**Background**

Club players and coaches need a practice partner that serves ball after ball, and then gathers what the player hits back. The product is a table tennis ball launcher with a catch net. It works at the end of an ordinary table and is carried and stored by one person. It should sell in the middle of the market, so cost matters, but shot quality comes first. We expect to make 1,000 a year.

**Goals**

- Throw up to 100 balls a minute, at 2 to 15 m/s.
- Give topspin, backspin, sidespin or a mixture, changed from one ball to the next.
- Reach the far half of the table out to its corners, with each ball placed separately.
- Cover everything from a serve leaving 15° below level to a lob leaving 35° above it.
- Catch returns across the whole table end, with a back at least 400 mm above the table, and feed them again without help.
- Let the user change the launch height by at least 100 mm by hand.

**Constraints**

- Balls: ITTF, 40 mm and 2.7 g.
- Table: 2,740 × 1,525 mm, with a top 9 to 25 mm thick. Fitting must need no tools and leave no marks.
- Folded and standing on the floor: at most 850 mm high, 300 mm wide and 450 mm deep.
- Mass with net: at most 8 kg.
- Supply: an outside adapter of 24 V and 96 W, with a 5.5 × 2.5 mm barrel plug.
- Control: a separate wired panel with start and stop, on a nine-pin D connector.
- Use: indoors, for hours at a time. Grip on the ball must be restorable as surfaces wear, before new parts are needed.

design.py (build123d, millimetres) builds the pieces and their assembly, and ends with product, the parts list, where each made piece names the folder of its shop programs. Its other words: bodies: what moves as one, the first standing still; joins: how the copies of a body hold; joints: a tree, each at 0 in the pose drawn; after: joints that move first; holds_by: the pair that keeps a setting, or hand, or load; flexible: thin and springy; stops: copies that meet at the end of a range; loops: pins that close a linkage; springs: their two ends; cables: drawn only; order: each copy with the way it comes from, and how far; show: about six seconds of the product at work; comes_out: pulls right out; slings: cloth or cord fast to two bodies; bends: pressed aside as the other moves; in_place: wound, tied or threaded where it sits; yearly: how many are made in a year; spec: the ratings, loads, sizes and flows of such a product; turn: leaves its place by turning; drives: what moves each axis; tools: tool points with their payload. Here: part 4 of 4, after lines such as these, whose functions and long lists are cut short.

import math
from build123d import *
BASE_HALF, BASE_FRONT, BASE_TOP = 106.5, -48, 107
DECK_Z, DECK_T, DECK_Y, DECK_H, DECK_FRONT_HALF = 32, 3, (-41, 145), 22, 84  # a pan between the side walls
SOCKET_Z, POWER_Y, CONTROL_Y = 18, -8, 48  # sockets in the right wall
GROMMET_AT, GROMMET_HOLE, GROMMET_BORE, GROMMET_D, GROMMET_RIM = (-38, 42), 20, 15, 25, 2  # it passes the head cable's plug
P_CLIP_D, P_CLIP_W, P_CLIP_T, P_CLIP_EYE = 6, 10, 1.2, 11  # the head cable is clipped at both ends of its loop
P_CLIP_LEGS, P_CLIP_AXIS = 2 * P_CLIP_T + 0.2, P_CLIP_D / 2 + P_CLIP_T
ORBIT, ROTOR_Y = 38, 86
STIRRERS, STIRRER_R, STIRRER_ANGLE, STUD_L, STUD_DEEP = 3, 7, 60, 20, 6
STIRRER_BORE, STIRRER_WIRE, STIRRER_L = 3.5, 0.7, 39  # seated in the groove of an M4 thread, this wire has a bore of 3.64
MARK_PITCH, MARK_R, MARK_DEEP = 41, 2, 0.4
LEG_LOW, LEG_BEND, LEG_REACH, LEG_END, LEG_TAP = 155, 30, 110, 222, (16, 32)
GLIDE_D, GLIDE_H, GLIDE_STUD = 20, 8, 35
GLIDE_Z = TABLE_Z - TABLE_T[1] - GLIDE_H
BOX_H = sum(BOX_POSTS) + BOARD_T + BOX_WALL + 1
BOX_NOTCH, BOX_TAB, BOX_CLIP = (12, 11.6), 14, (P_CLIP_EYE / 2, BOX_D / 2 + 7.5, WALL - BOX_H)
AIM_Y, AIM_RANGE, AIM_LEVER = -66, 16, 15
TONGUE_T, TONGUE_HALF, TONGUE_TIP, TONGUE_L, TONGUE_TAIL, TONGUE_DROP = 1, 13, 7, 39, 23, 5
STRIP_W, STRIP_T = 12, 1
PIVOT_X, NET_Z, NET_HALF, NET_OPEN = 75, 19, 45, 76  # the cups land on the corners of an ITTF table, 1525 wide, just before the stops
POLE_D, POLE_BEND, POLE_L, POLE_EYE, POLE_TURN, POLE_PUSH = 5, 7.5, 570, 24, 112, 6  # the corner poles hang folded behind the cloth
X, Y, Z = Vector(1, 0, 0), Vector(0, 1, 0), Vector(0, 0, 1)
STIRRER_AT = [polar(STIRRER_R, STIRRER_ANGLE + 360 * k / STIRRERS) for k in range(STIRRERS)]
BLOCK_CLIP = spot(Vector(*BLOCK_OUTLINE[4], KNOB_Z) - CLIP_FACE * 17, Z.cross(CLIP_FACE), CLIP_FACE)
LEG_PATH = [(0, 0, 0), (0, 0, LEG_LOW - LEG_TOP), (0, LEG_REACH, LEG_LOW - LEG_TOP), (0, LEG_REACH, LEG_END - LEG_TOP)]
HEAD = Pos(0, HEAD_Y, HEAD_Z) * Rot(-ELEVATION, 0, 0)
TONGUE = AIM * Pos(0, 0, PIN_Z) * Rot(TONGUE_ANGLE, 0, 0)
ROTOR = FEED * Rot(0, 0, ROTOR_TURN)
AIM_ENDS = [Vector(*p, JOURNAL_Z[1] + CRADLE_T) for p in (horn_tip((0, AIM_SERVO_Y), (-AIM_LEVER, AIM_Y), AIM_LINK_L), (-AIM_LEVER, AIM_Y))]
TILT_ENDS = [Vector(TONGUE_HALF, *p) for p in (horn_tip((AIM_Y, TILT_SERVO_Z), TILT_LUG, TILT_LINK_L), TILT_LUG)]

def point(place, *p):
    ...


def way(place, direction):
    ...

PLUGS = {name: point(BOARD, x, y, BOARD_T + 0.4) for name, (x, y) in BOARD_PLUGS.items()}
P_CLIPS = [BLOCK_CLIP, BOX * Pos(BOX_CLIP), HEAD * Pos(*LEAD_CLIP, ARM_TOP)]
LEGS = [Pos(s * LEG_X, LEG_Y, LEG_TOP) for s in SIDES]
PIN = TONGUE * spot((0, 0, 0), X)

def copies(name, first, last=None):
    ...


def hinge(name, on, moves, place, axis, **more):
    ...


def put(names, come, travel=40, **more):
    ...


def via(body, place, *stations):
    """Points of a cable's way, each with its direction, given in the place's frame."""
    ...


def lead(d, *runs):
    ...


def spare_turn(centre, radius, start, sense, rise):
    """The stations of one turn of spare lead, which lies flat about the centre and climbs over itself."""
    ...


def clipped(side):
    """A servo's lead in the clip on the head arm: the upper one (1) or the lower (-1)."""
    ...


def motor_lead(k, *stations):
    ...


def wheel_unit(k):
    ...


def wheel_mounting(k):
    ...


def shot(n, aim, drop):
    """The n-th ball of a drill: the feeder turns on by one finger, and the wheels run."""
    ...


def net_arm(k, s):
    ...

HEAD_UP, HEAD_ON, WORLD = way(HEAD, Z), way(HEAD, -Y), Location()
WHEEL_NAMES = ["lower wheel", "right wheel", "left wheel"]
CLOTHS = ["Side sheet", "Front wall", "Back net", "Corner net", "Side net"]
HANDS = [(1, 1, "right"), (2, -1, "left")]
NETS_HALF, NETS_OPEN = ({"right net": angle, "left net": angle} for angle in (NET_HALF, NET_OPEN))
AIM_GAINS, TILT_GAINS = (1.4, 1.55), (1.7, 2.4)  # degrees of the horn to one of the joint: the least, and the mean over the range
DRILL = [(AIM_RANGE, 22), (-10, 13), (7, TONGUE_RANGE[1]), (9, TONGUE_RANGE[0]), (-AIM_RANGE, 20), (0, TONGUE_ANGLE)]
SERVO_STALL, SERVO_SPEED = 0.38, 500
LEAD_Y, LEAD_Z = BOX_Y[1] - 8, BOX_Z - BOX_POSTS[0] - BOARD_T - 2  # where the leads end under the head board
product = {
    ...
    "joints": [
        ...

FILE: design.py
        *[hinge(f"{hand} leg", "frame", f"{hand} leg", LEGS[k - 1], Z * -s, range=[0, 180], after=NETS_HALF, holds_by=[f"Leg wave washer-{k}", f"Leg shim-{k}"]) for k, s, hand in HANDS],
        *[{"name": f"{hand} foot", "type": "screw", "on": f"{hand} leg", "moves": f"{hand} foot", "at": point(LEGS[k - 1], LEG_PATH[-1]), "axis": Z, "pitch": 1.25,
           "range": [0, 360 * (GLIDE_STUD - GLIDE_Z + LEG_END + 0.5) / 1.25], "comes_out": True} for k, s, hand in HANDS]],
    "stops": [{"joint": f"{hand} net", "at": at, "between": [f"Spar-{k}", "Net bracket-1"]} for k, s, hand in HANDS for at in (0, NET_OPEN)],
    "loops": [
        {"between": ["aim link", "channel"], "at": point(HEAD, AIM_ENDS[1]), "axis": HEAD_UP},
        {"between": ["tilt link", "tongue"], "at": point(HEAD, TILT_ENDS[1]), "axis": X}],
    "drives": [
        {"joint": "feed", "by": ["Feed motor-1", "Feed shaft-1"], "rated": 0.5, "peak": 0.55, "speed": 180},  # the bridge's current limit sets the peak
        # A wheel's peak is its driver's limit of 1 A, which brings it from rest to 15 m/s in 0.4 s.
        *[{"joint": name, "by": [f"Wheel motor-{k}", f"Wheel rotor-{k}"], "rated": 0.015, "peak": 0.03, "speed": 4860 * 6} for k, name in enumerate(WHEEL_NAMES, 1)],
        *[{"joint": name, "by": [f"Servo-{k}", f"Servo horn-{k}"], "rated": round(SERVO_STALL * least / 3, 2), "peak": round(SERVO_STALL * least, 2), "speed": round(SERVO_SPEED / mean)}
          for k, name, (least, mean) in ((1, "aim", AIM_GAINS), (2, "trajectory", TILT_GAINS))]],
    "tools": [{"on": "Wear strip-1", "at": point(TONGUE, 0, -9, -TONGUE_DROP - TONGUE_T / 2 - STRIP_T), "payload_kg": 0.0027}],

    # Supply: an outside adapter gives 24 V, 4 A at the power socket; the driver board fuses it. With every drive at its peak the robot takes 3.9 A.
    # 24 V switched, 3.8 A: a relay that the panel's stop line holds in; it feeds the wheel motors, the feeder's bridge and the 6 V rail.
    # 6 V, 1.5 A: step-down converter, for the two servos. 5 V, 0.1 A: regulator, for the controller and the feeder's encoder.
    # Wheel motors, 1 A each at most: drivers and Hall sensors inside. Each has its own fuse, and its own cores for 24 V, speed and tacho in the head cable.
    # The right one is mounted the other way round, so the head board ties its direction input to ground; those of the others stay open.
    # The tachos dip as a ball passes the wheels: the controller takes the feeder's phase from that, and moves the deflector just after each ball.
    # Servos: 6 V, ground and pulse by the head cable, the head board and a lead each.
    # Feed motor: DRV8871 bridge, limited to 0.32 A; its lead also carries the encoder, which sets the pace and shows a jam.
    # Panel, with start and stop: supply, serial line and stop line at the control socket.
    "cables": [
        # The driver board's four leads have spare length, so that they are plugged in with the hatch let down
        lead(3, via("frame", WORLD, ((BASE_HALF - 18.5, POWER_Y, SOCKET_Z), -X), *spare_turn((72, POWER_Y - 14, SOCKET_Z), 14, 90, 1, 6), ((51, POWER_Y, 24), -X), (PLUGS["power"], -Z))),
        lead(4, via("frame", WORLD, ((BASE_HALF - 10.5, CONTROL_Y, SOCKET_Z), -X), *spare_turn((76, CONTROL_Y + 16, SOCKET_Z), 16, -90, -1, 9), ((50, 38, 28), (-1, -0.8, 0)), (PLUGS["panel"], -Z))),
        lead(3, via("frame", WORLD, ((-27, ROTOR_Y, 20.5), -X), ((-62, ROTOR_Y, 20.5), -X), ((-76, 72, 22), -Y), ((-62, 58, 24), X), ((-13, 52, 24), (1, -0.15, 0)), (PLUGS["feed"], -Z))),
        lead(P_CLIP_D, via("frame", WORLD, (PLUGS["head"], Z), ((*GROMMET_AT, DECK_Z), Z), ((-60, 42, 54), -X), ((-82, 64, 54), Y), ((-60, 86, 55), X), ((-38, 68, 59), (0.3, -1, 0.3)),
                           ((-19.5, 46, 82), (0.6, -0.3, 0.8)), ((-7, 43, 112), Z), ((-22, 33, 200), (-0.2, -0.1, 1))),
             via("frame", P_CLIPS[0], *[((-P_CLIP_EYE, y, P_CLIP_AXIS), -Y) for y in (P_CLIP_W, -P_CLIP_W)]),
             via("head", WORLD, ((-18, 95, 335), (0.1, 0.2, 1)), ((-20, 55, 388), (-0.1, -1, 0)), ((-33, 0, 376), -Y), ((-20, -32, 396), (0.4, -0.6, 1))),
             via("head", P_CLIPS[1], *[((-P_CLIP_EYE, y, P_CLIP_AXIS), -Y) for y in (P_CLIP_W / 2, -14)])),
        motor_lead(0, ((31, 62, -46), Y), ((14, 103, -39.5), -X), ((0.5, 90, LEAD_Z), -Y), ((0.5, LEAD_Y, LEAD_Z), -Y)),
        motor_lead(1, ((48, 62, -12), (-0.2, 1, -0.6)), ((20, 107, -35), (-1, 0.2, -0.2)), ((-5, 90, LEAD_Z), -Y), ((-5, LEAD_Y, LEAD_Z), -Y)),
        motor_lead(2, ((-50, 62, -12), (0.1, 1, -0.6)), ((-30, 108, -36), (1, 0.2, -0.2)), ((-10, 92, LEAD_Z), -Y), ((-10, LEAD_Y, LEAD_Z), -Y)),
        lead(3, via("head", HEAD, ((-6.5, -102, 72), -X), ((-15, -93, 81), (0, 1, 1)), ((-13, -66, 89), Y), ((-15.5, -48, 62), -Z), ((-15.8, -36, 47.5), Y), ((-15.8, -20, 47.5), Y)), clipped(1),
             via("head", HEAD, ((-20, 68, 43), (-0.3, 1, -0.4)), ((-31, 99, 0), -Z), ((-20, 102, -33), (0.3, -0.6, -1)), ((-15.5, 88, LEAD_Z), -Y), ((-15.5, LEAD_Y, LEAD_Z), -Y))),
        lead(3, via("channel", HEAD, ((-9, AIM_Y + 6.2, 59), Y)),
             via("head", HEAD, ((-12, -47, 49), (-0.4, 0.6, -0.7)), ((-15.8, -36, 44.2), Y), ((-15.8, -20, 44.2), Y)), clipped(-1),
             via("head", HEAD, ((-20, 66, 40), (-0.3, 1, -0.4)), ((-30, 94, 0), -Z), ((-23, 97, -33), (0.3, -0.6, -1)), ((-19, 86, LEAD_Z), -Y), ((-19, LEAD_Y, LEAD_Z), -Y)))],
    "order": [
        {"put": ["Base tray-1"]}, put(copies("Panel nut", 1, 4), Y), put(copies("Panel nut", 5, 8), -Y), put(copies("Hatch nut", 1, 6), Z),
        put(copies("Rubber foot", 1, 4), -Z), put(["Power socket-1", "Power contacts-1"], X), put("Socket nut-1", -X, 25), put("Control socket-1", -X, 25), put(copies("Jack post", 1, 2), X),
        {"group": "elbow", "steps": [{"put": ["Elbow left-1"]}, put("Lower tube-1", X), put("Elbow right-1", X), put(copies("Elbow screw", 1, 4), X)]},
        {"group": "feeder", "steps": [
            {"put": ["Deck-1"]}, put(copies("Deck nut", 1, 4), -Z), put(copies("Flange nut", 1, 3), -X), put(copies("Flange nut", 4, 6), X), put("Grommet-1", Z),
            put(copies("Hopper post", 1, 3), -Z), put(["Feed motor-1", "Feed shaft-1"], -Z, 50), put(copies("Feed motor screw", 1, 4), Z), put("@elbow", Z), put(copies("Elbow bolt", 1, 4), Z)]},
        put("@feeder", Z, 120), put(copies("Deck screw", 1, 3), X), put(copies("Deck screw", 4, 6), -X),
        put("Hopper-1", Z, 260), put(copies("Hopper washer", 1, 3), Z), put(copies("Hopper screw", 1, 3), Z),
        {"group": "rotor", "steps": [
            {"put": ["Rotor hub-1"]}, put("Rotor set screw-1", way(ROTOR, X)), put(copies("Rotor stud", 1, STIRRERS), Z), put("Feed rotor-1", Z),
            put(copies("Rotor nut", 1, STIRRERS), Z), *[put(copies("Stirrer", k), Z, lead=STIRRER_WIRE, at=point(ROTOR, *p)) for k, p in enumerate(STIRRER_AT, 1)]]},
        put("@rotor", Z, 80),  # its set screw is tightened on the shaft's flat from within the well
        put("Front panel-1", -Y), put(copies("Panel screw", 1, 4), -Y),
        *[{"group": f"leg {k}", "steps": [
            {"put": copies("Leg", k)}, put(copies("Leg pin", k), X), put(copies("Leg shim", k), Z), put(copies("Leg wave washer", k), Z)]} for k in (1, 2)],
        *[{"group": f"foot {k}", "steps": [{"put": copies("Screw foot", k)}, put(copies("Foot nut", k), -Z)]} for k in (1, 2)],
        {"group": "mount", "steps": [
            {"put": ["Mount block-1"]}, put("@leg 1", -Z), put("@leg 2", -Z), put(copies("Leg washer", 1, 2), Z), put(copies("Leg screw", 1, 2), Z), put("@foot 1", Z), put("@foot 2", Z)]},
        put("@mount", Z, 150), put(copies("Block pin", 1, 2), -Y), put("Clamp shoe-1", Z),
        {"group": "lip", "steps": [{"put": ["Table lip-1"]}, put(copies("Lip stud", 1, 2), -Z), put("Lip pad-1", -Z)]},
        put("@lip", Z), put(copies("Lip washer", 1, 2), -Z), put(copies("Lip nut", 1, 2), -Z),
        *[wheel_unit(k) for k in (1, 2, 3)],
        {"group": "deflector", "steps": [
            {"put": ["Head arm-1"]}, put("Ball spring-1", -HEAD_UP), put(copies("Spring screw", 1, 2), -HEAD_UP), put("Journal-1", HEAD_UP), put("Aim yoke-1", -HEAD_UP),
            put("Servo cradle-1", HEAD_UP), put(copies("Journal screw", 1, 2), -HEAD_UP), put(copies("Journal nut", 1, 2), HEAD_UP),
            put("Aim channel-1", -HEAD_UP, 80), put(copies("Channel screw", 1, 4), -HEAD_UP),
            put(copies("Servo post", 1, 2), HEAD_UP), put(["Servo-1", "Servo horn-1"], HEAD_UP), put(copies("Aim servo screw", 1, 2), HEAD_UP),
            put(copies("Link bush", 1, 2), HEAD_UP), put("Servo link-1", HEAD_UP), put(copies("Link screw", 1, 2), HEAD_UP),
            put(["Servo-2", "Servo horn-2"], -HEAD_ON), put(copies("Tilt servo screw", 1, 2), -X),
            {"group": "tongue", "steps": [{"put": ["Tongue-1"]}, put("Wear strip-1", -HEAD_UP)]},
            put("@tongue", -HEAD_UP, 80), put(copies("Pin spacer", 1, 2), -HEAD_UP), put("Tongue pin-1", -X, 70), put(copies("Pin clip", 1, 2), way(PIN, -X), 8),
            put(copies("Link bush", 3, 4), X), put("Tilt link-1", X), put(["Link screw-3", "Tongue screw-1"], X), put("Tongue nut-1", -X),
            put("Hood-1", HEAD_ON, 80), put(copies("Hood screw", 1, 4), -HEAD_UP), put("Top cover-1", HEAD_UP, 70), put(copies("Cover screw", 1, 2), HEAD_UP),
            *[put(c, HEAD_UP) for c in ("Cable clip-3", "Clip washer-3", "Clip screw-2")]]},
        {"group": "junction", "steps": [{"put": ["Junction box-1"]}, *[put(c, HEAD_UP) for c in ("Cable clip-2", "Clip washer-2", "Clip bolt-1")], put("Clip nut-1", -HEAD_UP)]},
        {"group": "head", "steps": [
            {"put": ["Head carrier-1"]}, put("Head pin-1", -HEAD_UP), put(copies("Board spacer", 1, 2), -HEAD_UP), put("Head board-1", -HEAD_UP), put(copies("Box post", 1, 2), -HEAD_UP),
            put("Upper tube-1", -HEAD_ON, 60), put("Pinch screw-1", X),
            *[step for k in (1, 2, 3) for step in wheel_mounting(k)], put("@deflector", HEAD_UP, 120), put(copies("Arm screw", 1, 2), HEAD_UP),
            {"put": ["@junction"], "path": [HEAD_UP * -BOX_H, HEAD_ON * -BOX_TAB]}, put(copies("Box screw", 1, 2), -HEAD_UP)]},  # the box goes on when the six leads are plugged into the open board
        put("@head", Z, 100), put("Clamp knob-1", Y), *[put(c, way(BLOCK_CLIP, Z)) for c in ("Cable clip-1", "Clip washer-1", "Clip screw-1")],
        {"group": "hatch", "steps": [{"put": ["Hatch-1"]}, put(copies("Board post", 1, 4), -Z), put("Driver board-1", Z), put(copies("Board screw", 1, 4), Z)]},
        put("@hatch", -Z), put(copies("Hatch screw", 1, 6), -Z),  # it is closed when the four leads are plugged in
        *[net_arm(k, s) for k, s, hand in HANDS],
        {"group": "net frame", "steps": [
            {"put": ["Net bracket-1"]}, put("Rear panel-1", -Y), put(copies("Bracket screw", 1, 3), -Y), put(copies("Bracket nut", 1, 3), Y),
            put(copies("Friction washer", 1, 2), Y), put("@net arm 1", Y), put("@net arm 2", Y), put(copies("Friction washer", 3, 4), Y), put("Pivot strap-1", Y),
            put(copies("Disc spring", 1, 2), Y), put(copies("Disc spring", 3, 4), Y), put(copies("Pivot bolt", 1, 2), Y), put(copies("Pivot nut", 1, 2), -Y)]},
        put("@net frame", Y, 250), put(copies("Panel screw", 5, 8), Y),
        put("Apron-1", -Y), put("Apron seam-1", -Y), put("Apron flap-1", -Y), {"put": copies("Pole hem", 1, 2), "in_place": "wound"},
        *[{"put": [f"{name} {hand}-1"], "in_place": "tied"} for name in CLOTHS for k, s, hand in HANDS], put("Net band-1", Y), {"put": copies("Post band", 1, 2), "in_place": "tied"}],
    "show": [
        {"move": NETS_HALF, "seconds": 0.5},
        {"move": {"right leg": 180, "left leg": 180}, "seconds": 0.5},
        {"move": {**NETS_OPEN, "clamp": 360}, "seconds": 0.4},
        {"move": {f"{hand} pole.slide": POLE_PUSH for k, s, hand in HANDS}, "seconds": 0.1},
        {"move": {"column.slide": MARK_PITCH, "column.turn": 25, **{f"{hand} pole.turn": -s * POLE_TURN for k, s, hand in HANDS}}, "seconds": 0.7},
        {"move": {"column.slide": 0, "column.turn": 0, **{f"{hand} pole.slide": 0 for k, s, hand in HANDS}}, "seconds": 0.5},
        {"move": {"clamp": 0}, "seconds": 0.2},
        *[shot(n, aim, drop) for n, (aim, drop) in enumerate(DRILL, 1)]],
    "spec": {"grams": 6000, "volts": 24, "watts": 96},
}
